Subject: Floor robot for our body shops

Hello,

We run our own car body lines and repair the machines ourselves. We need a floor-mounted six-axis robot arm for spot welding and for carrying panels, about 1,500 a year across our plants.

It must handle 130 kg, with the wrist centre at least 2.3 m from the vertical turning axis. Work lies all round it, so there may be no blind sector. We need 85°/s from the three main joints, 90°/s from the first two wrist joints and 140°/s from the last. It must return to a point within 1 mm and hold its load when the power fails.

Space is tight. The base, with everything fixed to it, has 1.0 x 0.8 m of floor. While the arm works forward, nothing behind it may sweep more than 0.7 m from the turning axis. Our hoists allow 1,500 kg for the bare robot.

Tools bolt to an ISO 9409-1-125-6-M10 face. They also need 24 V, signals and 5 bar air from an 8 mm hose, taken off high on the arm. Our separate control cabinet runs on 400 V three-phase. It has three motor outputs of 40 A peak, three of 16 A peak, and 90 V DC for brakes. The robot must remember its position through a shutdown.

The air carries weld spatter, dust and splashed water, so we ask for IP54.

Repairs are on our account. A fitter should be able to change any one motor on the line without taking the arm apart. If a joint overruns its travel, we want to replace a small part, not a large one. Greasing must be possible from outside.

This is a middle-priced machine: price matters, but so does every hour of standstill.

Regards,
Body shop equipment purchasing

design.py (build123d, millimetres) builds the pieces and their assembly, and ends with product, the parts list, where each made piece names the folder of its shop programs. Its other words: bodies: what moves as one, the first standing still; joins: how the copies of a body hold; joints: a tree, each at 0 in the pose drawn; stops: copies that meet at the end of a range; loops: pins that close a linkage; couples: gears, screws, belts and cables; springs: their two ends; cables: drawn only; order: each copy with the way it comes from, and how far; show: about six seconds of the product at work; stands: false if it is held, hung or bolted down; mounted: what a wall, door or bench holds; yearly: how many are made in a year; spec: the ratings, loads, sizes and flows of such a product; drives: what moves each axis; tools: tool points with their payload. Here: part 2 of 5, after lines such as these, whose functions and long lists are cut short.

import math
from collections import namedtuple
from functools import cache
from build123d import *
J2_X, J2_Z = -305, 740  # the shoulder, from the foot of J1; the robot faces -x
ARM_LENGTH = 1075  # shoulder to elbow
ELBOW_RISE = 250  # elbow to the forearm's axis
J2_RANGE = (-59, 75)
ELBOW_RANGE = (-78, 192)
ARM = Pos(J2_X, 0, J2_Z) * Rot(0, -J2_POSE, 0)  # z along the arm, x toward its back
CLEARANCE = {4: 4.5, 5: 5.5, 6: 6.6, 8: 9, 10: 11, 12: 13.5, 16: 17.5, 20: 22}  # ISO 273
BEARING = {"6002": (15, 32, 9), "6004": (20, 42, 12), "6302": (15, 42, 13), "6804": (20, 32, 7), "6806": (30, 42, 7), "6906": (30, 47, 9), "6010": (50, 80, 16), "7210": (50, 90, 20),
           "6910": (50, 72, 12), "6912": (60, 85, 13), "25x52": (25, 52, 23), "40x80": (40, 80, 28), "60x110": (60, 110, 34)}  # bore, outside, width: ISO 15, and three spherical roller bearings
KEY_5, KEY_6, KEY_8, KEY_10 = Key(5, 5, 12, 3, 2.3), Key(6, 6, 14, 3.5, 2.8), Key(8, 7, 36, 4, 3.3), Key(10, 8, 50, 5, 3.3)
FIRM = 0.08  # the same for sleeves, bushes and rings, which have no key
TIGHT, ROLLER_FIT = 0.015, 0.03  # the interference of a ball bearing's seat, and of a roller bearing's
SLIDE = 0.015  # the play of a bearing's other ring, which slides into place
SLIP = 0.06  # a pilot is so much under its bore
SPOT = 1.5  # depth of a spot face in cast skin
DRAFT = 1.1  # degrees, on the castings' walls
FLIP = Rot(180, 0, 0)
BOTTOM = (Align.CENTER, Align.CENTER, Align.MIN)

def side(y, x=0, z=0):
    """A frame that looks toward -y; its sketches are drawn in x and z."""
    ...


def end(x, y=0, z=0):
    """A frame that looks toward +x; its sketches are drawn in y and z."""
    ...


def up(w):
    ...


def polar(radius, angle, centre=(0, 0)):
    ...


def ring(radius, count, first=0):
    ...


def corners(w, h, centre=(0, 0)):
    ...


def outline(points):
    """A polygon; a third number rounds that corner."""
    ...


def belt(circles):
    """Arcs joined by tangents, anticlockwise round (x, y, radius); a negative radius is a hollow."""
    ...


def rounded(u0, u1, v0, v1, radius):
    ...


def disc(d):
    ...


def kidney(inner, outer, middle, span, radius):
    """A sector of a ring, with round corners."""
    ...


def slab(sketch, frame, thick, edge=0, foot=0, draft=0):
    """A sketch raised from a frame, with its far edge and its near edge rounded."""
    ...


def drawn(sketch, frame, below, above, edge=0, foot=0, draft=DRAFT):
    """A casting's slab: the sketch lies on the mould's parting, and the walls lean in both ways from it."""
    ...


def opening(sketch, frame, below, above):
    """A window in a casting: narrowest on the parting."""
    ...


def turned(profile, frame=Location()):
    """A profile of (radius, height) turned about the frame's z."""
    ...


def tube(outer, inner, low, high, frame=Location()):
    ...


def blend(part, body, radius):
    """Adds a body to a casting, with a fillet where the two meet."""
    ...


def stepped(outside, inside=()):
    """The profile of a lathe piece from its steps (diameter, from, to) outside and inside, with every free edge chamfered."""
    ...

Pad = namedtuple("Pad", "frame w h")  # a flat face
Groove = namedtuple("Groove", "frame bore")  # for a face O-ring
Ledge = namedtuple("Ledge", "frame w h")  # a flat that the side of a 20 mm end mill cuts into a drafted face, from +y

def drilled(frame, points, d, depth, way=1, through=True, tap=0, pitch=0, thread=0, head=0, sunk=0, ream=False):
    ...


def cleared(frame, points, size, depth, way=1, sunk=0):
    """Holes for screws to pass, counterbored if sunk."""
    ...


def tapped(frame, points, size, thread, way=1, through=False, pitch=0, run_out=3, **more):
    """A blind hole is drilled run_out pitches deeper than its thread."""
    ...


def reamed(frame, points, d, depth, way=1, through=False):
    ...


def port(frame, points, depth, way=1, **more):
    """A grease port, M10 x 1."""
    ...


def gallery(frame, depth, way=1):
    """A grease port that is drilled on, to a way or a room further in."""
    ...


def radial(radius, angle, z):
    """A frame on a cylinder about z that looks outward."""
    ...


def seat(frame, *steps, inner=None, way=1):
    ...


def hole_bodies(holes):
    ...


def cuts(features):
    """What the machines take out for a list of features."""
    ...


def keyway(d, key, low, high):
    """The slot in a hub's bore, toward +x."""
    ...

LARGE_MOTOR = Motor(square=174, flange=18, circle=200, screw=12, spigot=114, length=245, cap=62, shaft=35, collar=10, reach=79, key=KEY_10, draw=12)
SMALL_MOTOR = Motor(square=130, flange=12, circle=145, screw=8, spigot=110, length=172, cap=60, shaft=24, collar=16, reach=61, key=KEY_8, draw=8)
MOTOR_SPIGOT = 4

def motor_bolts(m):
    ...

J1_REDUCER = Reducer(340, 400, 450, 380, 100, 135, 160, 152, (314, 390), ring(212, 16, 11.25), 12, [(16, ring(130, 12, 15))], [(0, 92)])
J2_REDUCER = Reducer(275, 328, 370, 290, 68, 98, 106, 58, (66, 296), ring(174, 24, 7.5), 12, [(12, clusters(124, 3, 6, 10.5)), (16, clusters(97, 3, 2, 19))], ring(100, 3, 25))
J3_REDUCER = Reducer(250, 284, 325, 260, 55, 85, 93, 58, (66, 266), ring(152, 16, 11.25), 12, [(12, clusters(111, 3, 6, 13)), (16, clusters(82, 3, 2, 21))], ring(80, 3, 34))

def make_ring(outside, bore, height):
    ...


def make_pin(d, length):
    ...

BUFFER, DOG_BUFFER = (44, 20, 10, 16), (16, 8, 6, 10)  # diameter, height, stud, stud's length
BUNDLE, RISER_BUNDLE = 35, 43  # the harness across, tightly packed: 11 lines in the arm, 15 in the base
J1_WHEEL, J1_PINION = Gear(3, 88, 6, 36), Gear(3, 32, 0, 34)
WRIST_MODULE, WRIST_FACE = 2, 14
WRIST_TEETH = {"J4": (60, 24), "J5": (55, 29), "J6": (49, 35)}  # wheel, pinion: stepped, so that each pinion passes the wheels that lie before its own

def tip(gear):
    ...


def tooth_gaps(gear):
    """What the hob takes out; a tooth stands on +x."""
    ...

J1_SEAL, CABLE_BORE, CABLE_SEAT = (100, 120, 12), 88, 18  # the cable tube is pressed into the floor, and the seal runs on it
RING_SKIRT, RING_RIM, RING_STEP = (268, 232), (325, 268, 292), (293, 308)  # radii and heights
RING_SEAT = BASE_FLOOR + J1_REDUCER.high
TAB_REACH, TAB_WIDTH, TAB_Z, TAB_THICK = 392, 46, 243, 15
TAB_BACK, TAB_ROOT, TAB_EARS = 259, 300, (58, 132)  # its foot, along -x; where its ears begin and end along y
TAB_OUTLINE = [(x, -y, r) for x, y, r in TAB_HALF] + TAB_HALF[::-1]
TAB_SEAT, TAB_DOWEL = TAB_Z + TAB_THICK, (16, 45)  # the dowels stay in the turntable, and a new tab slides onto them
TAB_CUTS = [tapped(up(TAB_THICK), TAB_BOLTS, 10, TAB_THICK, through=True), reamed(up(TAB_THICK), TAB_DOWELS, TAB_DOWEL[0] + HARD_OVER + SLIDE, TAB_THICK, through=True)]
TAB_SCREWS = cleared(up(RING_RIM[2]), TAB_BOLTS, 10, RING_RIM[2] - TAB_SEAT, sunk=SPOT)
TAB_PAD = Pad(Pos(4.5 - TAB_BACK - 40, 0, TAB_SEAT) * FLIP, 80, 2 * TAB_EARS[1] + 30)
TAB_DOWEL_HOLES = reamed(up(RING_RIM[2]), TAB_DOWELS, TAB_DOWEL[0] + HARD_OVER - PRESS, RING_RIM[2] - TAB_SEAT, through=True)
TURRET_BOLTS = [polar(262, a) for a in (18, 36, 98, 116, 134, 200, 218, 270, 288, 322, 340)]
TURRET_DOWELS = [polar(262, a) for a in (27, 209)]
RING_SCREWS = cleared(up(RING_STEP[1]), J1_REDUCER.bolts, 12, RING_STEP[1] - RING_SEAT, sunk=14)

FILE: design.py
RIM_HOLES = tapped(up(RING_RIM[2]), ring(311, 6, 30), 8, RING_RIM[2] - RING_RIM[1], through=True)
DECK_GROOVE = Groove(up(RING_STEP[1]), J1_REDUCER.seals[1])
RING_CUTS = [
    seat(up(RING_SKIRT[1]), (484, RING_SEAT - RING_SKIRT[1]), inner=J1_REDUCER.pilot - 10, way=-1),
    seat(up(RING_STEP[1]), (2 * RING_STEP[0] + 4, 0), (J1_REDUCER.pilot, RING_STEP[1] - RING_SEAT)),
    TAB_PAD,
    DECK_GROOVE,
    RIM_HOLES,
    TAB_SCREWS,
    TAB_DOWEL_HOLES,
    RING_SCREWS,
    tapped(up(RING_STEP[1]), TURRET_BOLTS, 16, 27),
    reamed(up(RING_STEP[1]), TURRET_DOWELS, 16, 22),
]


@cache
def ring_casting():
    (skirt, foot), (rim, under, over), (step, top) = RING_SKIRT, RING_RIM, RING_STEP
    with BuildPart() as part:
        add(turned([(0, foot), (skirt - 1, foot, 3), (skirt, under, 4), (rim, under, 3), (rim - 0.5, over, 3), (step + 0.5, over, 3), (step, top), (0, top)]))
        add(slab(outline([(-rim, foot - 1), (5 - TAB_BACK, foot - 1), (4 - TAB_BACK, TAB_SEAT), (-rim, TAB_SEAT)]), side(120), 240), mode=Mode.SUBTRACT)  # the skirt is flat behind the tab
        add(slab(kidney(skirt - 12, rim - 4, 180, 52, 8), up(under + 1), TAB_SEAT - under - 1, draft=DRAFT))  # the tab's seat
    return part.part


def make_turntable():
    with BuildPart() as part:
        add(ring_casting())
        add(cuts(RING_CUTS), mode=Mode.SUBTRACT)
        add(slab(outline(corners(TAB_PAD.w, TAB_PAD.h)), TAB_PAD.frame, TAB_SEAT - RING_SKIRT[1]), mode=Mode.SUBTRACT)  # facing the tab's seat skims the skirt
    return part.part


def make_stop_tab():
    with BuildPart() as part:
        extrude(outline(TAB_OUTLINE), TAB_THICK)
        add(cuts(TAB_CUTS), mode=Mode.SUBTRACT)
    return part.part


# ================================================================ turret
DECK = RING_STEP[1]
TURRET_FLANGE, TURRET_DOME, GEAR_ROOM = (290, 336), (176, 382), (146, 360)  # radii and heights
J1_MOTOR_WAY, J1_MOTOR_Z, J1_PINION_Z = 62, 440, 323
J1_MOTOR_XY = polar(J1_WHEEL.module * (J1_WHEEL.teeth + J1_PINION.teeth) / 2, J1_MOTOR_WAY)
J1_MOTOR_AT = Pos(*J1_MOTOR_XY, J1_MOTOR_Z)
J2_FACE = -48  # the reducer's output face
J2_AT = side(J2_FACE, J2_X, J2_Z) * FLIP
HOUSING_FACE, HOUSING_STEP, HOUSING_BACK = -15, 58, 140  # along y
HOUSING_RADII = (236, 250)
HOUSING_WALL = 24
TRUNNION = (383, 728)
BALANCER_Y, CHEEK = -160, 158  # the balancer's middle plane, and its half width over the trunnion bearings
EAR_GAP, EAR_THICK, EAR_RADIUS = 3, 55, 60
INNER_EAR = BALANCER_Y + CHEEK + EAR_GAP
WALL_Y = (-22, 12)  # the turret's inner wall
TURRET_PARTING = side(WALL_Y[1] - 6)
WALL_OUTLINE = [(-110, 322, 10), (225, 322, 10), (298, 485, -60), (*TRUNNION, EAR_RADIUS), (230, 725, 80), (-110, 795, 10)]
SHELF, SHELF_Z = (-190, 230, -330, -222), (376, 400)  # it carries the side plate
SHELF_RIBS = (-120, -40, 40, 120)
# A straight driver reaches the front screws between crank and balancer, and the rear ones down through the side plate
FRONT_BOLTS, REAR_BOLTS, PLATE_DOWELS = [(x, -262) for x in (-76, -40)], [(x, -312) for x in (70, 100, 150, 180)], [(-160, -262), (190, -262)]
COVER_LUG = (-302, -242, -200)  # for the cable cover: x, y from, y to plus 14
COVER_BOLTS = [(-285, 388), (-238, 388)]
LUG_ANGLES, LUG_REACH = (124, 137), 322  # the faces of the arm's stop lug, from +x with the arm upright
BUFFER_RADIUS, BUFFER_Y = 262, -18
STOP_ANGLES = ((LUG_ANGLES[1] + J2_RANGE[1] + 1, 1), (LUG_ANGLES[0] + J2_RANGE[0] - 1, -1))  # a degree beyond the controller's limits
STOP_FRAMES = [side(BUFFER_Y, J2_X, J2_Z) * Rot(0, 0, angle) * Pos(BUFFER_RADIUS, way * BUFFER[1]) * Rot(90 * way, 0, 0) for angle, way in STOP_ANGLES]
TRUNNION_BOLTS, TRUNNION_STUB = ring(41, 10), 60
TURRET_SCREWS = cleared(up(TURRET_FLANGE[1]), TURRET_BOLTS, 16, TURRET_FLANGE[1] - DECK, sunk=SPOT)
J1_OUTLET = port(up(TURRET_DOME[1]), [(110, -70)], TURRET_DOME[1] - GEAR_ROOM[1])
RISER_CLAMP, RISER_CLAMP_BOLTS = (104, 150, 14), [(-30, 60), (30, -60)]  # it turns with the turret, grips the harness on the axis and shuts the tube
RISER_CLAMP_HOLES = cleared(up(RISER_CLAMP[2]), RISER_CLAMP_BOLTS, 8, RISER_CLAMP[2])
TURRET_CUTS = [
    seat(up(DECK), (2 * TURRET_FLANGE[0] + 4, 0), inner=2 * GEAR_ROOM[0] - 10, way=-1),
    seat(up(GEAR_ROOM[1]), (J1_SEAL[1], J1_SEAL[2]), inner=106, way=-1),
    Pad(Pos((SHELF[0] + SHELF[1]) / 2, (SHELF[2] + SHELF[3]) / 2, SHELF_Z[1]), SHELF[1] - SHELF[0] + 4, SHELF[3] - SHELF[2] + 4),
    Pad(J1_MOTOR_AT, LARGE_MOTOR.square + 8, LARGE_MOTOR.square + 8),
    seat(J1_MOTOR_AT, (LARGE_MOTOR.spigot, 10)),
    seat(J2_AT * up(J2_REDUCER.low), (J2_REDUCER.flange + 10, 0), (J2_REDUCER.body, J2_FACE + J2_REDUCER.low - HOUSING_FACE)),
    seat(side(INNER_EAR + EAR_THICK, *TRUNNION), (2 * EAR_RADIUS + 4, 0), (TRUNNION_STUB, EAR_THICK), way=-1),
    TURRET_SCREWS,
    reamed(up(TURRET_FLANGE[1]), TURRET_DOWELS, 16, TURRET_FLANGE[1] - DECK, through=True),
    tapped(J1_MOTOR_AT, motor_bolts(LARGE_MOTOR), 12, 22, through=True),
    tapped(J2_AT * up(J2_REDUCER.low), J2_REDUCER.bolts, 12, J2_FACE + J2_REDUCER.low - HOUSING_FACE, through=True),
    tapped(side(HOUSING_BACK, J2_X, J2_Z), [polar(HOUSING_RADII[1] - HOUSING_WALL / 2, 30 + 15 * k) for k in range(12)], 8, 12, way=-1),
    tapped(side(INNER_EAR + EAR_THICK, *TRUNNION), TRUNNION_BOLTS, 8, 20, way=-1),
    tapped(up(SHELF_Z[1]), FRONT_BOLTS, 16, 27),
    tapped(up(SHELF_Z[1]), REAR_BOLTS, 16, SHELF_Z[1] - SHELF_Z[0], through=True),
    reamed(up(SHELF_Z[1]), PLATE_DOWELS, 16, SHELF_Z[1] - SHELF_Z[0], through=True),
    tapped(side(COVER_LUG[1]), COVER_BOLTS, 6, 14),
    tapped(side(WALL_Y[1]), [(110, 775), (195, 760)], 12, WALL_Y[1] - WALL_Y[0], way=-1, through=True),
    *[tapped(frame, [(0, 0)], BUFFER[2], BUFFER[3] + 2) for frame in STOP_FRAMES],
    tapped(up(TURRET_DOME[1]), RISER_CLAMP_BOLTS, 8, 13),
    J1_OUTLET,
]


@cache
def turret_casting():
    (flange, flange_top), (dome, dome_top), (room, room_top) = TURRET_FLANGE, TURRET_DOME, GEAR_ROOM
    near, far = HOUSING_RADII
    shoulder = side(0, J2_X, J2_Z) * FLIP
    wall_back = J2_FACE + J2_REDUCER.low
    with BuildPart() as part:
        # the shoulder housing on its leg
        add(turned([(0, HOUSING_FACE), (near - 0.4, HOUSING_FACE, 14), (near + 1, HOUSING_STEP - 6, 4), (far, HOUSING_STEP + 2, 5), (far - 1.6, HOUSING_BACK, 4), (0, HOUSING_BACK)], shoulder))
        add(drawn(outline([(-258, 316), (-62, 316), (-72, 700), (-455, 570), (-275, 440, 90)]), side(-2), 114, 0, edge=8, foot=8))
        # the inner wall, with the balancer's ear
        add(drawn(belt(WALL_OUTLINE), side(WALL_Y[1]), 0, WALL_Y[1] - WALL_Y[0], edge=6, foot=6))
        blend(part, turned([(0, DECK), (flange, DECK), (flange - 1, flange_top, 4), (dome + 4, flange_top, 10), (dome - 6, dome_top, 14), (0, dome_top)]), 8)
        blend(part, slab(belt([(*TRUNNION, EAR_RADIUS - 2), (290, 765, 20), (290, 620, 20)]), side(WALL_Y[1] - 8), WALL_Y[1] - 8 - INNER_EAR - 38, edge=12, draft=DRAFT), 8)
        blend(part, turned([(0, 0), (EAR_RADIUS - 4, 0), (EAR_RADIUS - 5.1, EAR_THICK), (0, EAR_THICK)], side(INNER_EAR, *TRUNNION) * FLIP), 5)
        add(slab(outline([(250, WALL_Y[0] - 1), (285, INNER_EAR), (480, INNER_EAR), (480, WALL_Y[0] - 1)]), up(540), 300), mode=Mode.SUBTRACT)
        # the stops of J2
        for angle, way in STOP_ANGLES:
            stop = [(near - 14, BUFFER[1]), (BUFFER_RADIUS + 28, BUFFER[1], 4), (BUFFER_RADIUS + 28, BUFFER[1] + 26, 8), (near - 44, 138), (near - 52, 104)]
            add(slab(outline([(p[0], way * p[1], *p[2:]) for p in stop]), side(BUFFER_Y + 58, J2_X, J2_Z) * Rot(0, 0, angle), 81))
        add(slab(outline([(near + 2, 46, 4), (BUFFER_RADIUS + 8, 46, 4), (near - 22, 100, 4)]), side(BUFFER_Y - 23, J2_X, J2_Z) * Rot(0, 0, STOP_ANGLES[0][0]), -20), mode=Mode.SUBTRACT)
        # the stand of the J1 motor
        blend(part, tube(152, 0, flange_top - 10, J1_MOTOR_Z - 10, Pos(*J1_MOTOR_XY)), 8)
        blend(part, slab(rounded(-88, 88, -88, 88, 14), J1_MOTOR_AT, -22), 8)
        # the shelf for the side plate, on its ribs
        add(slab(rounded(*SHELF, 8), up(SHELF_Z[0]), SHELF_Z[1] - SHELF_Z[0]))
        add(slab(rounded(-170, 170, SHELF[3] - 8, SHELF[3] + 14, 8), up(flange_top - 8), SHELF_Z[1] - flange_top + 4))
        for x in SHELF_RIBS:
            rim = 3 - math.sqrt(flange**2 - (abs(x) + 10) ** 2)
            add(slab(outline([(rim, flange_top - 8), (SHELF[3], flange_top - 8), (SHELF[3], SHELF_Z[0] + 2), (SHELF[2] + 2, SHELF_Z[0] + 2)]), end(x - 11), 22))
        for x, y in FRONT_BOLTS:
            add(tube(34, 0, SHELF_Z[0] - 17, SHELF_Z[0] + 1, Pos(x, y)))
        add(slab(outline([(COVER_LUG[0], COVER_LUG[1]), (SHELF[0] + 30, COVER_LUG[1]), (-140, COVER_LUG[2] - 14), (COVER_LUG[0], COVER_LUG[2] - 14, 6)]), up(SHELF_Z[0] + 1), 20))
        # the rooms inside
        add(turned([(0, wall_back), (near - HOUSING_WALL - 1, wall_back, 10), (near - HOUSING_WALL, HOUSING_STEP, 8), (far - HOUSING_WALL - 1.5, HOUSING_STEP + 16, 8),
                    (far - HOUSING_WALL, HOUSING_BACK + 1), (0, HOUSING_BACK + 1)], shoulder), mode=Mode.SUBTRACT)
        add(slab(outline([(-238, 340, 10), (-195, 340, 10), (-170, 392, 10), (-86, 392, 10), (-92, 570, 10), (-200, 500, 150), (-262, 478, 10)]), side(113), 95, edge=8, draft=DRAFT), mode=Mode.SUBTRACT)
        add(turned([(0, DECK - 1), (room, DECK - 1), (room - 2, room_top, 8), (53, room_top), (53, dome_top + 1), (0, dome_top + 1)]), mode=Mode.SUBTRACT)
        add(tube(118, 0, J1_PINION_Z - 4, J1_MOTOR_Z - 10, Pos(*J1_MOTOR_XY)), mode=Mode.SUBTRACT)
        add(opening(outline([(-58, room_top), (58, room_top), (58, 520, 50), (-58, 520, 50)]), TURRET_PARTING, 56, 40) & tube(2 * dome, 0, dome_top, 600), mode=Mode.SUBTRACT)
        for x, y in TURRET_BOLTS:
            if y < SHELF[3]:
                add(tube(32, 0, SHELF_Z[0] - 1, SHELF_Z[1] + 1, Pos(x, y)), mode=Mode.SUBTRACT)
    return part.part


def make_turret():
    with BuildPart() as part:
        add(turret_casting())
        add(cuts(TURRET_CUTS), mode=Mode.SUBTRACT)
    return part.part


def make_riser_clamp():
    w, h, thick = RISER_CLAMP
    with BuildPart() as part:
        extrude(rounded(-w / 2, w / 2, -h / 2, h / 2, 16), thick)
        add([tube(RISER_BUNDLE, 0, 0, thick), tube(J1_SEAL[0] + 8, 0, 0, 4), *hole_bodies(RISER_CLAMP_HOLES)], mode=Mode.SUBTRACT)
    return part.part


J1_PINION_LENGTH = J1_MOTOR_Z - LARGE_MOTOR.collar - J1_PINION_Z
J1_PINION_RECESS = 18
J1_PINION_PROFILE = stepped([(tip(J1_PINION), 0, J1_PINION.high), (60, J1_PINION.high, J1_PINION_LENGTH)], [(48, 0, J1_PINION_RECESS), (LARGE_MOTOR.shaft, J1_PINION_RECESS, J1_PINION_LENGTH)])


def make_j1_pinion():
    with BuildPart() as part:
        add(turned(J1_PINION_PROFILE))
        add([*tooth_gaps(J1_PINION), keyway(LARGE_MOTOR.shaft, KEY_10, 0, J1_PINION_LENGTH)], mode=Mode.SUBTRACT)
    return part.part


# ---------------------------------------------------------------- J2 motor plate: it stands on the reducer's flange
MOTOR_PLATE_AT = J2_AT * up(J2_REDUCER.high)
MOTOR_PLATE_FLANGE, MOTOR_PLATE_HEIGHT = 22, 56
MOTOR_PLATE_SCREWS = cleared(up(MOTOR_PLATE_FLANGE), J2_REDUCER.bolts, 12, MOTOR_PLATE_FLANGE)
J2_INLET = port(up(MOTOR_PLATE_HEIGHT - 4), [(112, 0)], 22)  # the grease goes on through the reducer, and leaves by the arm
J2_HOLD = port(J2_INLET.frame, [(-112, 0)], 22)  # the casting is screwed down through it and the inlet for milling; plugged for good after
MOTOR_PLATE_CUTS = [
    seat(Location(), (J2_REDUCER.flange + 4, 0), (J2_REDUCER.pilot, 10), inner=266, way=-1),
    Pad(up(MOTOR_PLATE_HEIGHT), LARGE_MOTOR.square + 8, LARGE_MOTOR.square + 8),
    seat(up(MOTOR_PLATE_HEIGHT), (LARGE_MOTOR.spigot, 26)),
    seat(up(MOTOR_PLATE_FLANGE), (J2_REDUCER.flange + 4, 0), inner=322),
    MOTOR_PLATE_SCREWS,
    tapped(up(MOTOR_PLATE_HEIGHT), motor_bolts(LARGE_MOTOR), 12, 25),
    J2_INLET,
    J2_HOLD,
]


@cache
def motor_plate_casting():
    rim, top = J2_REDUCER.flange / 2, MOTOR_PLATE_HEIGHT - 4
    with BuildPart() as part:
        add(turned([(136, 0), (rim, 0), (rim - 0.5, MOTOR_PLATE_FLANGE), (158, MOTOR_PLATE_FLANGE, 3), (155, top, 14), (0, top), (0, 30), (134, 30, 8)]))
        add(slab(rounded(-88, 88, -88, 88, 14), up(top), 4, draft=DRAFT))
        add([turned([(0, 18), (14, 18, 3), (16, 31), (0, 31)], Pos(*p)) for p in motor_bolts(LARGE_MOTOR)])  # bosses that keep the motor's screws out of the grease
    return part.part


def make_motor_plate():
    with BuildPart() as part:
        add(motor_plate_casting())
        add(cuts(MOTOR_PLATE_CUTS), mode=Mode.SUBTRACT)
    return part.part


# ---------------------------------------------------------------- side plate
PLATE_OUT, PLATE_IN, PLATE_NOSE = -345, -295, -286  # along y
PLATE_LIP = SHELF[2] - 2  # the lip hangs outside the shelf; the mould parts on its back
PLATE_PARTING = side(PLATE_LIP)
OUTER_EAR = BALANCER_Y - CHEEK - EAR_GAP
PLATE_OUTLINE = [(-182, 386, 12), (226, 386, 12), (298, 485, -60), (*TRUNNION, EAR_RADIUS + 2), (240, 756, 80), (-255, 746, 90), (J2_X, J2_Z, 85), (-274, 490, -80)]
PLATE_WINDOW = [(-203, 692, 57), (-186, 736, 48), (-200, 764, 19), (J2_X, J2_Z, -88), (-232, 660, 16)]
PLATE_PADS, PLATE_PAD_Z = (15, 254), 770
PLATE_BOSSES = [(-107, 689), (-123, 647), (-89, 544), (-89, 439)]
PLATE_FOOT = 28
CRANK = 225  # the balancer's pin, behind J2
PIVOT_BOLTS, PIVOT_STUB = ring(54, 10), 80
PLATE_SCREWS = cleared(up(SHELF_Z[1] + PLATE_FOOT), FRONT_BOLTS + REAR_BOLTS, 16, PLATE_FOOT)
PLATE_SCREW_FACES = [Ledge(PLATE_SCREWS.frame * Pos(21, -250), 430, 54), Ledge(PLATE_SCREWS.frame * Pos(125, -275), 136, 102)]
PLATE_POCKET, DRIVER_WAY = (-329, 808), 24  # its floor along y, and its top; the holes above the rear screws
BOSS_HOLES = tapped(side(PLATE_OUT - 8), PLATE_BOSSES[:3], 8, PLATE_IN - PLATE_OUT + 8, through=True)
PAD_HOLES = tapped(side(PLATE_OUT - 8), [(x, PLATE_PAD_Z + dz) for x in PLATE_PADS for dz in (26, -26)], 12, PLATE_IN - PLATE_OUT + 8, through=True)
PLATE_FOOT_FACE = Pad(Pos((SHELF[0] + SHELF[1]) / 2 + 2, (SHELF[2] + SHELF[3]) / 2 - 2.5, SHELF_Z[1]) * FLIP, SHELF[1] - SHELF[0] + 28, SHELF[3] - SHELF[2] - 1)
PLATE_CUTS = [
    PLATE_FOOT_FACE,
    *PLATE_SCREW_FACES,
    seat(side(PLATE_OUT - 2, J2_X, J2_Z), (156, 0), (PIVOT_STUB, PLATE_NOSE - PLATE_OUT + 2)),
    seat(side(OUTER_EAR - EAR_THICK, *TRUNNION), (2 * EAR_RADIUS, 0), (TRUNNION_STUB, EAR_THICK)),
    BOSS_HOLES,
    tapped(side(PLATE_OUT - 8), PLATE_BOSSES[3:], 8, 14),
    PAD_HOLES,
    tapped(side(PLATE_OUT), [(-121, 476)], 12, 14),
    tapped(side(PLATE_OUT - 2, J2_X, J2_Z), PIVOT_BOLTS, 12, 26),
    tapped(side(OUTER_EAR - EAR_THICK, *TRUNNION), TRUNNION_BOLTS, 8, 20),
    PLATE_SCREWS,
    drilled(up(PLATE_POCKET[1] + 32), REAR_BOLTS, DRIVER_WAY, 34),
    reamed(up(SHELF_Z[1]), PLATE_DOWELS, 16, PLATE_FOOT, way=-1, through=True),
]

@cache
def side_plate_casting():
    with BuildPart() as part:
        add(drawn(belt(PLATE_OUTLINE), PLATE_PARTING, PLATE_IN - PLATE_LIP, PLATE_LIP - PLATE_OUT, edge=9, foot=5))
        add(turned([(0, 0), (EAR_RADIUS, 0), (EAR_RADIUS - 3.5, PLATE_OUT + 10 - OUTER_EAR + EAR_THICK, 1.5), (0, PLATE_OUT + 10 - OUTER_EAR + EAR_THICK)], side(PLATE_OUT + 10, *TRUNNION)))
        loft([side(PLATE_OUT + 10) * belt([(TRUNNION[0] - 22, TRUNNION[1] + 44, 14), (292, 790, 14), (290, 690, 14), (335, 650, 14), (TRUNNION[0] + 2, TRUNNION[1] - 44, 14)]),
              side(OUTER_EAR - EAR_THICK + 2) * belt([(TRUNNION[0] - 22, TRUNNION[1] + 38, 10), (338, 762, 10), (330, 705, 10), (355, 680, 10), (TRUNNION[0] + 2, TRUNNION[1] - 42, 10)])], ruled=True)
        add(drawn(disc(153), side(PLATE_LIP, J2_X, J2_Z), PLATE_NOSE - PLATE_LIP, PLATE_LIP - PLATE_OUT + 2))
        for x in PLATE_PADS:
            blend(part, slab(rounded(x - 27, x + 27, PLATE_PAD_Z - 48, PLATE_PAD_Z + 48, 9), side(PLATE_OUT + 1), 9, edge=3, draft=DRAFT), 3)
        for x, z in PLATE_BOSSES:
            blend(part, turned([(0, -1), (14, -1), (12.5, 8, 2), (0, 8)], side(PLATE_OUT, x, z)), 4)
        # the window and the hole for the balancer's pin
        add(opening(belt(PLATE_WINDOW), PLATE_PARTING, 50, 25), mode=Mode.SUBTRACT)
        add(opening(disc(66), side(PLATE_LIP, J2_X + CRANK, J2_Z), 50, 25), mode=Mode.SUBTRACT)
        # inside: the lip's rebate, the pocket and the relief for the balancer
        add(slab(outline([(PLATE_LIP, 360), (PLATE_IN + 1, 360), (PLATE_IN + 1, SHELF_Z[1]), (PLATE_LIP, SHELF_Z[1])]), end(-250), 550), mode=Mode.SUBTRACT)
        (floor, top), foot = PLATE_POCKET, SHELF_Z[1] + PLATE_FOOT
        add(slab(outline([(-60, 455, 16), (25, 455, 8), (40, foot, 6), (214, foot, 6), (222, 560, 16), (222, top, 16), (-25, top, 16), (-25, 690, 30), (-60, 660, 16)]), side(PLATE_IN + 1), PLATE_IN + 1 - floor, edge=3, draft=DRAFT), mode=Mode.SUBTRACT)
        root, toe = (side(y) * outline([(SHELF[0] + lean, SHELF_Z[1]), (SHELF[1] + 2 - lean, SHELF_Z[1]), (SHELF[1] + 2 - lean, foot + 3.5 - lean), (SHELF[0] + lean, foot + 3.5 - lean)])
                     for y, lean in ((PLATE_LIP, 0), (SHELF[3] - 6, 2)))
        loft([root, toe], ruled=True)
        add(slab(outline([(246, PLATE_IN + 1), (280, OUTER_EAR, 20), (480, OUTER_EAR), (480, PLATE_IN + 1)]), up(500), 350), mode=Mode.SUBTRACT)
    return part.part


def make_side_plate():
    with BuildPart() as part:
        add(side_plate_casting())
        add(cuts(PLATE_CUTS), mode=Mode.SUBTRACT)
    return part.part


# ---------------------------------------------------------------- caps: each is a flanged stub shaft; z = 0 is the face that bears
FORK_OUT, FORK_GAP, FORK_IN = -280, (-240, -85), -44  # the arm's two discs, along y
CAP_THICK = 14
PIVOT_REACH = FORK_OUT - PLATE_OUT + 2
PIVOT_JOURNAL, PIVOT_FLOAT = BEARING["60x110"][0] - SLIDE, 2  # the reducer locates the arm: its outer bearing slides on the stub, clear of the shoulder
PIVOT_CAP = stepped([(PIVOT_JOURNAL, -PIVOT_REACH - BEARING["60x110"][2] - PIVOT_FLOAT, PIVOT_FLOAT - PIVOT_REACH), (72, PIVOT_FLOAT - PIVOT_REACH, 6 - PIVOT_REACH), (PIVOT_STUB - SLIP, 6 - PIVOT_REACH, 0), (150, 0, CAP_THICK)])
PIVOT_CAP_CUTS = [cleared(up(CAP_THICK), PIVOT_BOLTS, 12, CAP_THICK)]
TRUNNION_REACH = EAR_THICK + EAR_GAP
TRUNNION_JOURNAL, TRUNNION_FLOAT = BEARING["40x80"][0] - SLIDE, 0.3
TRUNNION_CAP = stepped([(TRUNNION_JOURNAL, -TRUNNION_REACH - BEARING["40x80"][2], TRUNNION_FLOAT - TRUNNION_REACH), (50, TRUNNION_FLOAT - TRUNNION_REACH, -EAR_THICK), (TRUNNION_STUB - SLIP, -EAR_THICK, 0), (106, 0, CAP_THICK)])
TRUNNION_CAP_CUTS = [cleared(up(CAP_THICK), TRUNNION_BOLTS, 8, CAP_THICK), drilled(up(CAP_THICK), [(0, 0)], 5, 4, through=False)]  # with its centre hole


def make_pivot_cap():
    with BuildPart() as part:
        add(turned(PIVOT_CAP))
        add(cuts(PIVOT_CAP_CUTS), mode=Mode.SUBTRACT)
    return part.part


@cache
def make_trunnion_cap():
    with BuildPart() as part:
        add(turned(TRUNNION_CAP))
        add(cuts(TRUNNION_CAP_CUTS), mode=Mode.SUBTRACT)
    return part.part


# ================================================================ lower arm
ARM_FRONT, ARM_SIDE, ARM_WALL = -178, -255, 14
ARM_CORNER = 22
ARM_PARTING = ARM_SIDE + ARM_CORNER
ARM_ROWS = [(100, 69, -46), (220, 68, -47), (340, 68, -58), (460, 68, -81), (580, 68, -111), (700, 71, -137), (820, 90, -146), (940, 127, -146)]  # z, back, inner side
FORK_RADII = (180, 160)  # outer and inner disc
J2_CLUSTER, J3_CLUSTER = 102, 30  # the first cluster of screws, from +x
J2_OUTPUT = side(J2_FACE) * Rot(0, 0, J2_CLUSTER) * FLIP
J3_FACE, DISC_OUT, DISC_POCKET, DISC_RADIUS = -215, -262, -240, 182
J3_OUTPUT = side(J3_FACE, 0, ARM_LENGTH) * Rot(0, 0, J3_CLUSTER) * FLIP
DISC_RING = 165  # the circle of holes for stop blocks
PIN_D, PIN_BOLTS, CLEVIS = 25, ring(18, 2), 41  # the balancer's pin, the screws that keep it in, and the gap for its eye
ARM_COVER = [(-136, 236), (-22, 236), (25, 325), (25, 724), (-136, 724)]
ARM_COVER_BOLTS = [(-120, 250), *[(x, z) for x in (-120, 10) for z in (403, 556, 709)]]
ARM_COVER_THICK, ARM_RECESS = 2.5, 3
CHANNEL, CHANNEL_Z = (-103, -8), (626, 850)  # where the sleeve leaves the arm
ARM_BOSSES = [(-155, 170), *[(x, z) for x in (-155, 45) for z in (403, 709)]]
J2_SCREWS = [cleared(J2_OUTPUT * up(FORK_GAP[1] - J2_FACE), points, size, J2_FACE - FORK_GAP[1], way=-1, sunk=SPOT) for size, points in J2_REDUCER.output]
J3_SCREWS = [cleared(J3_OUTPUT * up(DISC_POCKET - J3_FACE), points, size, J3_FACE - DISC_POCKET, way=-1, sunk=SPOT) for size, points in J3_REDUCER.output]
J3_PORTS = port(J3_OUTPUT * up(DISC_POCKET - J3_FACE), J3_REDUCER.ways, J3_FACE - DISC_POCKET, way=-1)
J2_PORTS = port(J2_OUTPUT * up(FORK_GAP[1] - J2_FACE), J2_REDUCER.ways, J2_FACE - FORK_GAP[1], way=-1)  # J2's outlets, reached through the outer disc's windows
ARM_CLIPS = [side(y, -21, z) * Rot(0, 0, 180) for y, z in ((-104, 380), (-150, 550))]  # on bosses under the cover
CLEVIS_FACES = [Pad(side(BALANCER_Y + CLEVIS / 2, CRANK), 40, 40), Pad(side(BALANCER_Y - CLEVIS / 2, CRANK) * FLIP, 40, 40)]
FORK_HOLES = tapped(side(FORK_OUT - 5), [polar(166, 262 + 15 * k) for k in range(7)], 8, FORK_GAP[0] - FORK_OUT + 5, through=True)
CROWN_HOLE = tapped(side(DISC_OUT + 10, 0, ARM_LENGTH), [polar(DISC_RING, 90)], 8, J3_FACE - DISC_OUT - 6, through=True)
HEAD_HOLES = tapped(side(DISC_OUT + 10, 0, ARM_LENGTH), [polar(DISC_RING, 90 + 15 * k) for k in (-4, -3, -2, -1, 1, 2, 3, 4)], 12, J3_FACE - DISC_OUT - 6, through=True)
PIN_HOLE = reamed(side(FORK_OUT), [(CRANK, 0)], PIN_D, FORK_IN - FORK_OUT, through=True)
ARM_CUTS = [
    seat(side(FORK_IN), (J2_REDUCER.carrier, FORK_IN - J2_FACE), inner=0, way=-1),
    seat(side(J3_FACE + 4, 0, ARM_LENGTH), (J3_REDUCER.carrier, 4), inner=0, way=-1),
    seat(side(FORK_OUT), (BEARING["60x110"][1] - ROLLER_FIT, BEARING["60x110"][2]), inner=96),
    FORK_HOLES,
    CROWN_HOLE,
    HEAD_HOLES,
    drilled(side(DISC_OUT, 0, ARM_LENGTH), [polar(DISC_RING, 90 + way * 15 * k) for way in (1, -1) for k in range(5, 10)], 17.5, J3_FACE - DISC_OUT + 4),
    *J2_SCREWS,
    J2_PORTS,
    *CLEVIS_FACES,
    *[tapped(frame, [(0, 0)], 8, 16) for frame in ARM_CLIPS],
    *J3_SCREWS,
    J3_PORTS,
    PIN_HOLE,
    tapped(side(FORK_OUT, CRANK), PIN_BOLTS, 5, 13),
    tapped(side(ARM_SIDE + ARM_RECESS), ARM_COVER_BOLTS, 6, ARM_WALL - ARM_RECESS, through=True),
    tapped(side(ARM_SIDE - 8), ARM_BOSSES, 10, 12),
    tapped(side(DISC_OUT - 6), [(-148, 938)], 10, 12),
    tapped(side(ARM_SIDE - 3), [(x, z) for x in (-120, 10) for z in (765, 795, 848)], 8, ARM_WALL + 3, through=True),
]


def beam(wall):
    """The arm's box section, or with a wall the room inside it."""
    sections = []
    for k, (z, back, inner) in enumerate(ARM_ROWS):
        last, lean, radius = k == len(ARM_ROWS) - 1, (inner - ARM_PARTING) * math.tan(math.radians(DRAFT)), ARM_CORNER - wall
        points = [(ARM_FRONT + wall, ARM_SIDE + wall), (back - wall, ARM_SIDE + wall), (back - wall - lean, inner - wall), (ARM_FRONT + wall + lean, inner - wall)]
        sections.append(up(z - ((k == 0) + 12 * last) * bool(wall)) * outline([(*p, radius) for p in points]))
    with BuildPart() as part:
        loft(sections)
        clear, low = DISC_RADIUS + 8 + wall, -100 * bool(wall)  # of the elbow's reducer
        add(turned([(0, low), (clear, low), (clear + 2, 100), (0, 100)], side(J3_FACE, 0, ARM_LENGTH) * FLIP), mode=Mode.SUBTRACT)
        top = ARM_ROWS[-1][0] - 0.5
        add(slab(outline([(ARM_SIDE - 5, top - 0.6), (ARM_PARTING, top), (0, top - 5), (0, top + 5), (ARM_SIDE - 5, top + 5)]), end(-200), 400), mode=Mode.SUBTRACT)
    return part.part


@cache
def arm_casting():
    outer, inner = FORK_RADII
    elbow = side(0, 0, ARM_LENGTH)
    with BuildPart() as part:
        add(beam(0))
        add(beam(ARM_WALL), mode=Mode.SUBTRACT)
        # the head at the elbow
        add(drawn(belt([(0, ARM_LENGTH, DISC_RADIUS), (-161, 890, 20), (92, 890, 20)]), side(ARM_PARTING), J3_FACE + 4 - ARM_PARTING, ARM_PARTING - DISC_OUT, edge=5))
        add(slab(kidney(148, 200, 90, 136, 4), elbow * up(2 - DISC_OUT), -12, draft=DRAFT), mode=Mode.SUBTRACT)
        for k in range(3):
            add(slab(kidney(64, 136, J3_CLUSTER + 120 * k, 98, 13), elbow * up(1 - DISC_OUT), DISC_OUT - DISC_POCKET - 1, edge=4, draft=DRAFT), mode=Mode.SUBTRACT)
        add(turned([(0, -18), (44, -18, 8), (49, 1), (0, 1)], elbow * up(-DISC_OUT)), mode=Mode.SUBTRACT)
        # the fork, with the crank for the balancer
        lug = (CRANK, 0, 46)
        add(drawn(belt([(0, 0, outer), lug, (52, 212, 18), (-66, 140, -14), (-166, 114, 14)]), side(FORK_GAP[0]), 0, FORK_GAP[0] - FORK_OUT, edge=8, foot=4))
        add(drawn(belt([(0, 0, inner + 1), lug, (52, 212, 18), (-166, 114, 14)]), side(FORK_GAP[1]), FORK_IN - FORK_GAP[1], 0, edge=5))
        loft([side(ARM_SIDE + 12) * outline([(-72, 110), (64, 110), (64, 395)]), side(FORK_OUT + 3) * outline([(-48, 110), (61, 110), (61, 250)])], ruled=True)
        add(slab(rounded(ARM_FRONT + 3, ARM_FRONT + 21, 55, 112, 8), side(FORK_GAP[1] + 5), FORK_GAP[1] - FORK_GAP[0] + 10))
        blend(part, slab(kidney(154, 177, 307, 104, 10), side(FORK_OUT + 8), 13, edge=2, draft=DRAFT), 2)
        for face, way in ((FORK_GAP[0], 1), (FORK_GAP[1], -1)):
            reach = abs(BALANCER_Y - face) - CLEVIS / 2
            blend(part, turned([(0, -way), (36, -way), (17.5, way * reach), (0, way * reach)], side(face, CRANK) * FLIP), 4)
        for k in range(3):
            add(slab(kidney(80, 144, J2_CLUSTER + 120 * k, 71, 18), side(FORK_OUT - 10), FORK_OUT - FORK_GAP[0] - 13, draft=DRAFT), mode=Mode.SUBTRACT)
        add(turned([(0, -1), (48, -1), (49, 50), (0, 50)], side(FORK_GAP[0])), mode=Mode.SUBTRACT)
        # the lug that meets the buffers
        back, front = LUG_ANGLES
        add(drawn(outline([polar(243, back), polar(LUG_REACH - 4, back), (*polar(LUG_REACH, front), 6), polar(243, front)]), side(FORK_GAP[1]), BUFFER_Y + 22 - FORK_GAP[1], 0))
        # bosses and pads for hoses and clamps
        for x, z in ARM_BOSSES:
            blend(part, turned([(0, -12), (17, -12), (15, 8, 2), (0, 8)], side(ARM_SIDE, x, z)), 4)
        blend(part, turned([(0, -4), (18, -4), (16, 6, 2), (0, 6)], side(DISC_OUT, -148, 938)), 3)
        for x in (-120, 10):
            blend(part, slab(rounded(x - 13, x + 13, 752, 860, 5), side(ARM_SIDE + 2), 5, draft=3), 2)
        for frame, height in zip(ARM_CLIPS, (32, 40)):
            add(turned([(0, -height), (17, -height), (14, 0, 2), (0, 0)], frame))
        # the cover's recess and the opening under it
        add(slab(offset(outline(ARM_COVER), 3.5, mode=Mode.PRIVATE), side(ARM_SIDE - 1), -ARM_RECESS - 1, draft=5), mode=Mode.SUBTRACT)
        add(slab(rounded(*CHANNEL, 320, CHANNEL_Z[1], 16), side(ARM_SIDE + 60), 70), mode=Mode.SUBTRACT)
    return part.part


def make_lower_arm():
    with BuildPart() as part:
        add(arm_casting())
        add(cuts(ARM_CUTS), mode=Mode.SUBTRACT)
    return part.part


# ================================================================ balancer: origin between the trunnions, rod toward -x
PIN_AT = (ARM * Pos(CRANK, BALANCER_Y, 0)).position
BALANCER_SPAN = math.hypot(TRUNNION[0] - PIN_AT.X, TRUNNION[1] - PIN_AT.Z)
BALANCER = Pos(TRUNNION[0], BALANCER_Y, TRUNNION[1]) * Rot(0, -math.degrees(math.atan2(TRUNNION[1] - PIN_AT.Z, TRUNNION[0] - PIN_AT.X)), 0)
CAN, CAN_WALL, CAN_BORE = 250, 8, 234.8  # the bore is honed
POT_FRONT, POT_BAND, POT_BACK, POT_FLOOR, POT_SHOULDER = -62, 26, 100, 82, 60  # along x
POT_RADII = (168, 152)
POT_REST = 68  # the piston rests on this ring when the pin is drawn, with the arm upright
CAN_FRONT, LID_THICK, LID_RECESS, LID_NOSE = -366, 38, 6, -408
TIE_D, TIE_POINTS, TIE_THREAD = 16, [polar(150, 90 + a + turn) for a in (-25, 25) for turn in (0, 180)], 26
ROD_D, ROD_LENGTH, ROD_STUD = 45, 452, 20
EYE_FOOT, EYE_THICK = 48, 36
PISTON_THICK = 28
PISTON_X = -BALANCER_SPAN + EYE_FOOT + ROD_LENGTH
STROKE = [math.dist(polar(CRANK, angle, (J2_X, J2_Z)), TRUNNION) - BALANCER_SPAN for angle in (0, J2_RANGE[1])]
Coil = namedtuple("Coil", "wire outer coils free")
# Silicon-chromium wire, ground at the ends, shot-peened and preset; the middle one is wound left-handed. Together 51 N/mm: 11.3 kN with the arm upright, 21.9 kN at +75
SPRINGS = {"Outer": Coil(19, 228, 6.5, 655), "Middle": Coil(16, 182, 8.25, 625), "Inner": Coil(13, 142, 10.5, 590)}
SPRING_STEP, SPRING_PLAY = 6, 1  # each spring lies a step further forward, centred by a recess in the lid and a spigot on the piston
SPRING_LENGTH = PISTON_X - CAN_FRONT + SPRING_STEP
SPRING_X = {which: CAN_FRONT - SPRING_STEP * k for k, which in enumerate(SPRINGS, 1)}
POT_PORT = port(Pos(POT_FRONT + 26, 0, POT_RADII[0] + 10), [(0, 0)], POT_RADII[0] + 10 - CAN / 2 + 1)
POT_VENTS = tapped(end(POT_BACK), ring(70, 4, 45), 12, POT_BACK - POT_FLOOR, through=True)  # with their filters out, they take the jack screws that hold the piston while the pin goes in or out
POT_CUTS = [
    seat(end(POT_FRONT), (2 * POT_RADII[0] + 4, 0), (CAN + 0.5, POT_SHOULDER - POT_FRONT), inner=CAN - 2 * CAN_WALL, way=-1),
    *[seat(side(-way * CHEEK), (BEARING["40x80"][1] - ROLLER_FIT, BEARING["40x80"][2]), (66, BEARING["40x80"][2] + 1), inner=0, way=way) for way in (1, -1)],
    tapped(end(POT_FRONT), TIE_POINTS, TIE_D, TIE_THREAD + 2, way=-1),
    POT_VENTS,
    POT_PORT,
]


@cache
def pot_casting():
    band, cup = POT_RADII
    with BuildPart() as part:
        add(turned([(0, POT_FRONT), (band - 1.3, POT_FRONT, 4), (band, 0), (band - 0.5, POT_BAND - 4, 5), (cup + 1, POT_BAND + 4, 5), (cup - 0.5, POT_BACK - 8, 16), (cup - 50, POT_BACK - 3), (cup - 54, POT_BACK), (0, POT_BACK)], end(0)))
        add(drawn(rounded(4 - CHEEK, CHEEK - 4, -200, 200, 10), end(0), 200, 200), mode=Mode.INTERSECT)
        blend(part, turned([(0, -CHEEK), (52, -CHEEK), (57, 20 - CHEEK), (57, CHEEK - 20), (52, CHEEK), (0, CHEEK)], side(0)), 5)
        blend(part, turned([(0, band - 10), (15, band - 10), (13, band + 10, 2), (0, band + 10)], Pos(POT_FRONT + 26, 0)), 5)
        add(turned([(0, POT_FRONT - 1), (CAN / 2 - CAN_WALL, POT_FRONT - 1), (CAN / 2 - CAN_WALL, POT_FLOOR, 12), (56, POT_FLOOR, 4), (53, POT_REST, 3),
                    (25, POT_REST, 3), (22, POT_FLOOR, 3), (0, POT_FLOOR)], end(0)), mode=Mode.SUBTRACT)
    return part.part


def make_balancer_pot():
    with BuildPart() as part:
        add(pot_casting())
        add(cuts(POT_CUTS), mode=Mode.SUBTRACT)
    return part.part


LID_BACK = CAN_FRONT + LID_RECESS
LID_FRONT = LID_BACK - LID_THICK
BUSH_D, BUSH_GROOVE = 62, (10, 14)  # the grease groove, from the lid's nose
LID_RIB = Rot(-55, 0, 0)  # it carries the grease way, from a nipple on the rim to the bush
LID_PORT = gallery(LID_RIB * Pos(LID_NOSE + sum(BUSH_GROOVE) / 2, 0, CAN / 2 + 8), CAN / 2 + 8 - BUSH_D / 2 + 1)
LID_CUTS = [
    Pad(end(LID_BACK), 270, 324),
    seat(end(LID_BACK), (CAN + 0.5, LID_RECESS), *[(coil.outer + SPRING_PLAY, LID_BACK - SPRING_X[which]) for which, coil in SPRINGS.items()], (BUSH_D, LID_BACK - LID_NOSE)),
    cleared(end(LID_BACK), TIE_POINTS, TIE_D, LID_THICK),
    LID_PORT,
]


@cache
def lid_casting():
    with BuildPart() as part:
        with BuildSketch(Plane.YZ.offset(LID_BACK)) as plan:
            Circle(CAN / 2 + 8)
            RectangleRounded(174, 2 * TIE_POINTS[0][1] + 46, 23)
            fillet([v for v in plan.vertices() if abs(v.X) == 87 and abs(v.Y) < 110], 12)
        extrude(amount=-LID_THICK, taper=DRAFT)
        blend(part, turned([(0, LID_NOSE), (41, LID_NOSE, 3), (44, LID_FRONT + 1), (0, LID_FRONT + 1)], end(0)), 5)
        add(slab(rounded(-11, 11, 30, CAN / 2 + 6.5, 4), LID_RIB * end(LID_FRONT + 1), LID_NOSE - LID_FRONT + 1, edge=2, draft=DRAFT))
    return part.part


def make_balancer_lid():
    with BuildPart() as part:
        add(lid_casting())
        add(cuts(LID_CUTS), mode=Mode.SUBTRACT)
    return part.part


CAN_LENGTH = POT_SHOULDER - CAN_FRONT
CAN_VENT_Z = POT_FRONT + 26 - CAN_FRONT
CAN_CUTS = [drilled(Pos(0, CAN / 2, CAN_VENT_Z) * Rot(-90, 0, 0), [(0, 0)], 8, CAN_WALL + 1)]  # grease reaches the guide ring through it


def make_balancer_tube():
    with BuildPart() as part:
        add(tube(CAN, CAN_BORE, 0, CAN_LENGTH))
        add(cuts(CAN_CUTS), mode=Mode.SUBTRACT)
    return part.part


TIE_LENGTH, TIE_THREADS = POT_FRONT + TIE_THREAD - LID_FRONT + 20, (40, TIE_THREAD + 4)


@cache
def make_tie_rod():
    return make_pin(TIE_D, TIE_LENGTH)


BUSH_SEAT, BUSH_LENGTH, BUSH_BORE = SPRING_X["Inner"] - LID_NOSE, 48, ROD_D + 0.1 + FIRM  # its bore closes as it is pressed in
WIPER = (ROD_D, 55, 7)  # in the bush's mouth
ROD_BUSH = stepped([(BUSH_D + FIRM, 0, BUSH_SEAT), (BUSH_D + 10, BUSH_SEAT, BUSH_LENGTH)], [(WIPER[1], 0, WIPER[2]), (BUSH_BORE, WIPER[2], BUSH_LENGTH)])
BUSH_GROOVES = (BUSH_D - 3, ROD_D + 3)  # outside and inside: their floors; two holes join them
BUSH_CUTS = [drilled(radial(BUSH_GROOVES[0] / 2, angle, sum(BUSH_GROOVE) / 2), [(0, 0)], 3, (BUSH_GROOVES[0] - ROD_D) / 2) for angle in (0, 180)]


def make_rod_bush():
    with BuildPart() as part:
        add(turned(ROD_BUSH))
        add([tube(BUSH_D + 2, BUSH_GROOVES[0], *BUSH_GROOVE), tube(BUSH_GROOVES[1], 0, *BUSH_GROOVE)], mode=Mode.SUBTRACT)
        add(cuts(BUSH_CUTS), mode=Mode.SUBTRACT)
    return part.part


ROD_CUTS = [tapped(Location(), [(0, 0)], ROD_STUD, 36, way=-1), tapped(up(ROD_LENGTH), [(0, 0)], ROD_STUD, 36)]


def make_balancer_rod():
    with BuildPart() as part:
        Cylinder(ROD_D / 2, ROD_LENGTH, align=BOTTOM)
        add(cuts(ROD_CUTS), mode=Mode.SUBTRACT)
    return part.part


SPIGOTS = [coil.outer - 2 * coil.wire - SPRING_PLAY for coil in SPRINGS.values()]
GUIDE_SEAT, GUIDE_LENGTH, GUIDE_LIP, PISTON_SUNK = 222, 20, (SPIGOTS[0], 4), 8  # the outer spring stands on the ring's lip, and holds it on
PISTON = stepped([(SPIGOTS[2], -3 * SPRING_STEP, -2 * SPRING_STEP), (SPIGOTS[1], -2 * SPRING_STEP, -SPRING_STEP), (SPIGOTS[0], -SPRING_STEP, GUIDE_LIP[1]), (GUIDE_SEAT + FIRM, GUIDE_LIP[1], PISTON_THICK)],
                 [(ROD_D + 0.1, -3 * SPRING_STEP, 0), (CLEARANCE[ROD_STUD], 0, PISTON_THICK - PISTON_SUNK), (34, PISTON_THICK - PISTON_SUNK, PISTON_THICK)])
GUIDE_RING = stepped([(CAN_BORE - 0.4, 0, GUIDE_LENGTH)], [(GUIDE_LIP[0] + 0.4, 0, GUIDE_LIP[1]), (GUIDE_SEAT, GUIDE_LIP[1], GUIDE_LENGTH)])
PISTON_CUTS = [drilled(up(PISTON_THICK), ring(42, 4), 12, PISTON_THICK + 3 * SPRING_STEP)]  # the air passes from side to side, so the can breathes only the rod's 0.3 litres


def make_spring(coil):
    return make_ring(coil.outer, coil.outer - 2 * coil.wire, SPRING_LENGTH)


def make_piston():
    with BuildPart() as part:
        add(turned(PISTON))
        add(cuts(PISTON_CUTS), mode=Mode.SUBTRACT)
    return part.part


def make_guide_ring():
    with BuildPart() as part:
        add(turned(GUIDE_RING))
    return part.part


EYE_RADIUS = 40
EYE_CUTS = [
    seat(up(EYE_THICK / 2), (BEARING["25x52"][1] - ROLLER_FIT, (EYE_THICK + BEARING["25x52"][2]) / 2), (46, EYE_THICK)),
    tapped(end(EYE_FOOT), [(0, 0)], ROD_STUD, EYE_FOOT - BEARING["25x52"][1] / 2 + 2.5, through=True),
]


def eye_outline():
    return belt([(0, 0, EYE_RADIUS), (EYE_FOOT - 3, -22, 3), (EYE_FOOT - 3, 22, 3)])


def make_rod_eye():
    with BuildPart() as part:
        extrude(eye_outline(), EYE_THICK / 2, both=True)
        add(cuts(EYE_CUTS), mode=Mode.SUBTRACT)
    return part.part


PIN_SEAT, PIN_HEAD = PIN_D - SLIDE, 5  # g6, hardened and greased: it slides by hand through both lugs and the eye's bearing, whose ring only rocks, under a pull that never reverses
CRANK_PIN = stepped([(PIN_SEAT, FORK_OUT - FORK_IN + 2, 0), (48, 0, PIN_HEAD)])
CRANK_PIN_CUTS = [cleared(up(PIN_HEAD), PIN_BOLTS, 5, PIN_HEAD), tapped(up(PIN_HEAD), [(0, 0)], 10, 16)]  # the thread takes a puller
EYE_SPACER_LENGTH = (CLEVIS - BEARING["25x52"][2]) / 2 - 0.1  # the two keep the inner ring in the middle of the clevis
EYE_SPACER = stepped([(32, 0, EYE_SPACER_LENGTH)], [(PIN_D + 0.2, 0, EYE_SPACER_LENGTH)])


def make_crank_pin():
    with BuildPart() as part:
        add(turned(CRANK_PIN))
        add(cuts(CRANK_PIN_CUTS), mode=Mode.SUBTRACT)
    return part.part


@cache
def make_eye_spacer():
    with BuildPart() as part:
        add(turned(EYE_SPACER))
    return part.part


# ================================================================ elbow housing and forearm, in the forearm's frame
J3_AT = side(J3_FACE) * FLIP
ELBOW_SIDE = J3_FACE + J3_REDUCER.high  # the face on the reducer's flange
ELBOW_DISC, ELBOW_PLATE, J3_MOTOR_Y = 178, 28, -72
WEB_FACE, WEB_KNEE, WEB_COVE = J3_MOTOR_Y - 4, 36, 10  # the motor's dome runs on to the gear box as a thick web, which blends into the box's floor and back
J3_MOTOR_AT = side(J3_MOTOR_Y) * FLIP
FOREARM_FACE, MOTOR_FACE = -265, -129  # along x
GEARBOX, GEARBOX_TRIM = (138, 152, 116), 4  # half width, below and above the forearm's axis; the motors' face is so much narrower where the arm passes
FOREARM_FLANGE, FOREARM_BOLTS, FOREARM_DOWELS = 125, ring(109, 16, 11.25), ring(109, 2, 90)
FOREARM_SCREW, FOREARM_THREAD = 45, 25.5  # the M12 screws' length, and the depth of their threads in the aluminium
WRIST_CENTRES, PINION_ROOM = WRIST_MODULE * sum(WRIST_TEETH["J4"]) / 2, 80
WRIST_MOTOR_WAYS = {"J4": 145, "J5": 35, "J6": 270}  # round the forearm's axis, from +y
WRIST_MOTOR_AT = {j: end(MOTOR_FACE, *polar(WRIST_CENTRES, way, (0, ELBOW_RISE))) for j, way in WRIST_MOTOR_WAYS.items()}
WRIST_MOTOR_TURN = {"J4": 270, "J5": 0, "J6": 0}
WRIST_MOTOR_BOLTS = {"J4": (0, 1, 2), "J5": (0, 1, 3), "J6": (1, 2, 3)}  # three of the four corners each
GEARBOX_WALL, GEARBOX_ROOM = 12, 78  # behind the motors' face
TRAY, TRAY_DROP = (-246, 118, -112, 104), 50  # the box under the gears: front, far side, bottom, top; its underside falls toward the back
TRAY_UNDER = Pos(TRAY[0], 30, TRAY[2]) * Rot(0, math.degrees(math.atan2(TRAY_DROP, -20 - TRAY[0])), 0) * Pos(55, 0) * FLIP  # two tapped holes in its slanted underside
ELBOW_PANEL, ELBOW_PANEL_BOLTS, ELBOW_SOCKETS = (end(TRAY[0] - 3, 8, -22), 184, 112), corners(164, 92), [(-42, 6), (8, -14), (50, 6)]
BRACKET_PAD = (-168, 168, 292)  # the cable bracket's pad: y, z from, z to
BRACKET_BOLTS = [(y, z) for y in (-140, -158) for z in (180, 280)]
# Beyond 180 degrees the arm's beam sweeps past the gear box, 5 mm from its side at the least. The harness passes inside that plane, in a trough: front, floor, from, to
CABLE_WAY, CABLE_WAY_CORNER = (-228, -100, 194, 234), 14
# The stop block's flank meets the arm's front, and its narrow end the arm's back, a degree beyond the elbow's limits. After an overrun at speed it is renewed, with its screws.
BLOCK_SEAT, BLOCK_THICK, BLOCK_BOSS = -138, 50, (-237, -143, 133, 192)  # along y; its boss on the housing, in x and z
BLOCK_AT = side(BLOCK_SEAT) * Rot(0, 0, 90 + ELBOW_RANGE[0] - 1) * Pos(-119, -ARM_FRONT)  # on the corner between flank and narrow end
BLOCK_OUTLINE, BLOCK_BOLTS = [(-89, 0, 4), (0, 0, 4), (10, 37, 4), (-78, 54, 4)], [(-12 - 29 * k, 17) for k in range(3)]
BLOCK_SCREWS = cleared(up(BLOCK_THICK), BLOCK_BOLTS, 16, BLOCK_THICK)
ELBOW_PORTS = [port(Pos(MOTOR_FACE - 45, 0, ELBOW_RISE + GEARBOX[2] - 6), [(0, 0)], 50), port(side(WEB_FACE), [(104, 0)], 22, way=-1),
               port(side(GEARBOX[0] - 6), [(MOTOR_FACE - 55, ELBOW_RISE - 100)], 14, way=-1)]  # the wrist gears' outlet, J3's inlet, the wrist gears' inlet
J3_FLANGE_HOLES = tapped(side(ELBOW_SIDE), J3_REDUCER.bolts, 12, ELBOW_PLATE + 4)
J3_MOTOR_HOLES = tapped(J3_MOTOR_AT, motor_bolts(LARGE_MOTOR), 12, 25)
ELBOW_PANEL_HOLES = tapped(ELBOW_PANEL[0], ELBOW_PANEL_BOLTS, 6, 15, way=-1, through=True)
BRACKET_HOLES = tapped(end(FOREARM_FACE), BRACKET_BOLTS, 6, 22, way=-1, through=True)
ELBOW_CUTS = [
    seat(side(ELBOW_SIDE), (J3_REDUCER.flange + 4, 0), (J3_REDUCER.pilot, 10), inner=236),
    Pad(side(BLOCK_SEAT, sum(BLOCK_BOSS[:2]) / 2, sum(BLOCK_BOSS[2:]) / 2), BLOCK_BOSS[1] - BLOCK_BOSS[0] + 2, BLOCK_BOSS[3] - BLOCK_BOSS[2] + 2),
    Pad(J3_MOTOR_AT, LARGE_MOTOR.square + 8, LARGE_MOTOR.square + 8),
    seat(J3_MOTOR_AT, (LARGE_MOTOR.spigot, 26)),
    Pad(end(FOREARM_FACE, -22, ELBOW_RISE) * FLIP, 302, 2 * FOREARM_FLANGE + 4),
    *[Pad(frame, SMALL_MOTOR.square, SMALL_MOTOR.square) for frame in WRIST_MOTOR_AT.values()],
    *[seat(frame, (SMALL_MOTOR.spigot, MOTOR_SPIGOT + 2), inner=PINION_ROOM) for frame in WRIST_MOTOR_AT.values()],
    seat(end(MOTOR_FACE - GEARBOX_WALL, 0, ELBOW_RISE), (BEARING["6804"][1] + SLIDE, BEARING["6804"][2]), (28, BEARING["6804"][2] + 1), inner=0, way=-1),
    J3_FLANGE_HOLES,
    J3_MOTOR_HOLES,
    tapped(end(FOREARM_FACE, 0, ELBOW_RISE), FOREARM_BOLTS, 12, FOREARM_THREAD, way=-1, run_out=2),
    reamed(end(FOREARM_FACE, 0, ELBOW_RISE), FOREARM_DOWELS, 10, 18, way=-1),
    *[tapped(WRIST_MOTOR_AT[j], [motor_bolts(SMALL_MOTOR)[k] for k in picks], 8, 20) for j, picks in WRIST_MOTOR_BOLTS.items()],
    BRACKET_HOLES,
    ELBOW_PANEL_HOLES,
    tapped(BLOCK_AT, BLOCK_BOLTS, 16, 34),
    tapped(side(TRAY[1] + 5), [(x, z) for x in (-226, -156) for z in (-70, 70)], 10, 17, way=-1, through=True),
    tapped(TRAY_UNDER, [(0, y) for y in (-50, 50)], 10, 15, through=True),
    *ELBOW_PORTS,
]

def tray_room():
    front, far, bottom, top = TRAY
    with BuildPart() as part:
        add(slab(outline([(front + 12, bottom + 12, 8), (-10, bottom - TRAY_DROP + 11), (-10, -96), (-100, -96), (-100, top - 12), (front + 12, top - 12, 8)]), side(WEB_FACE), WEB_FACE + 12 - far))
    return part.part
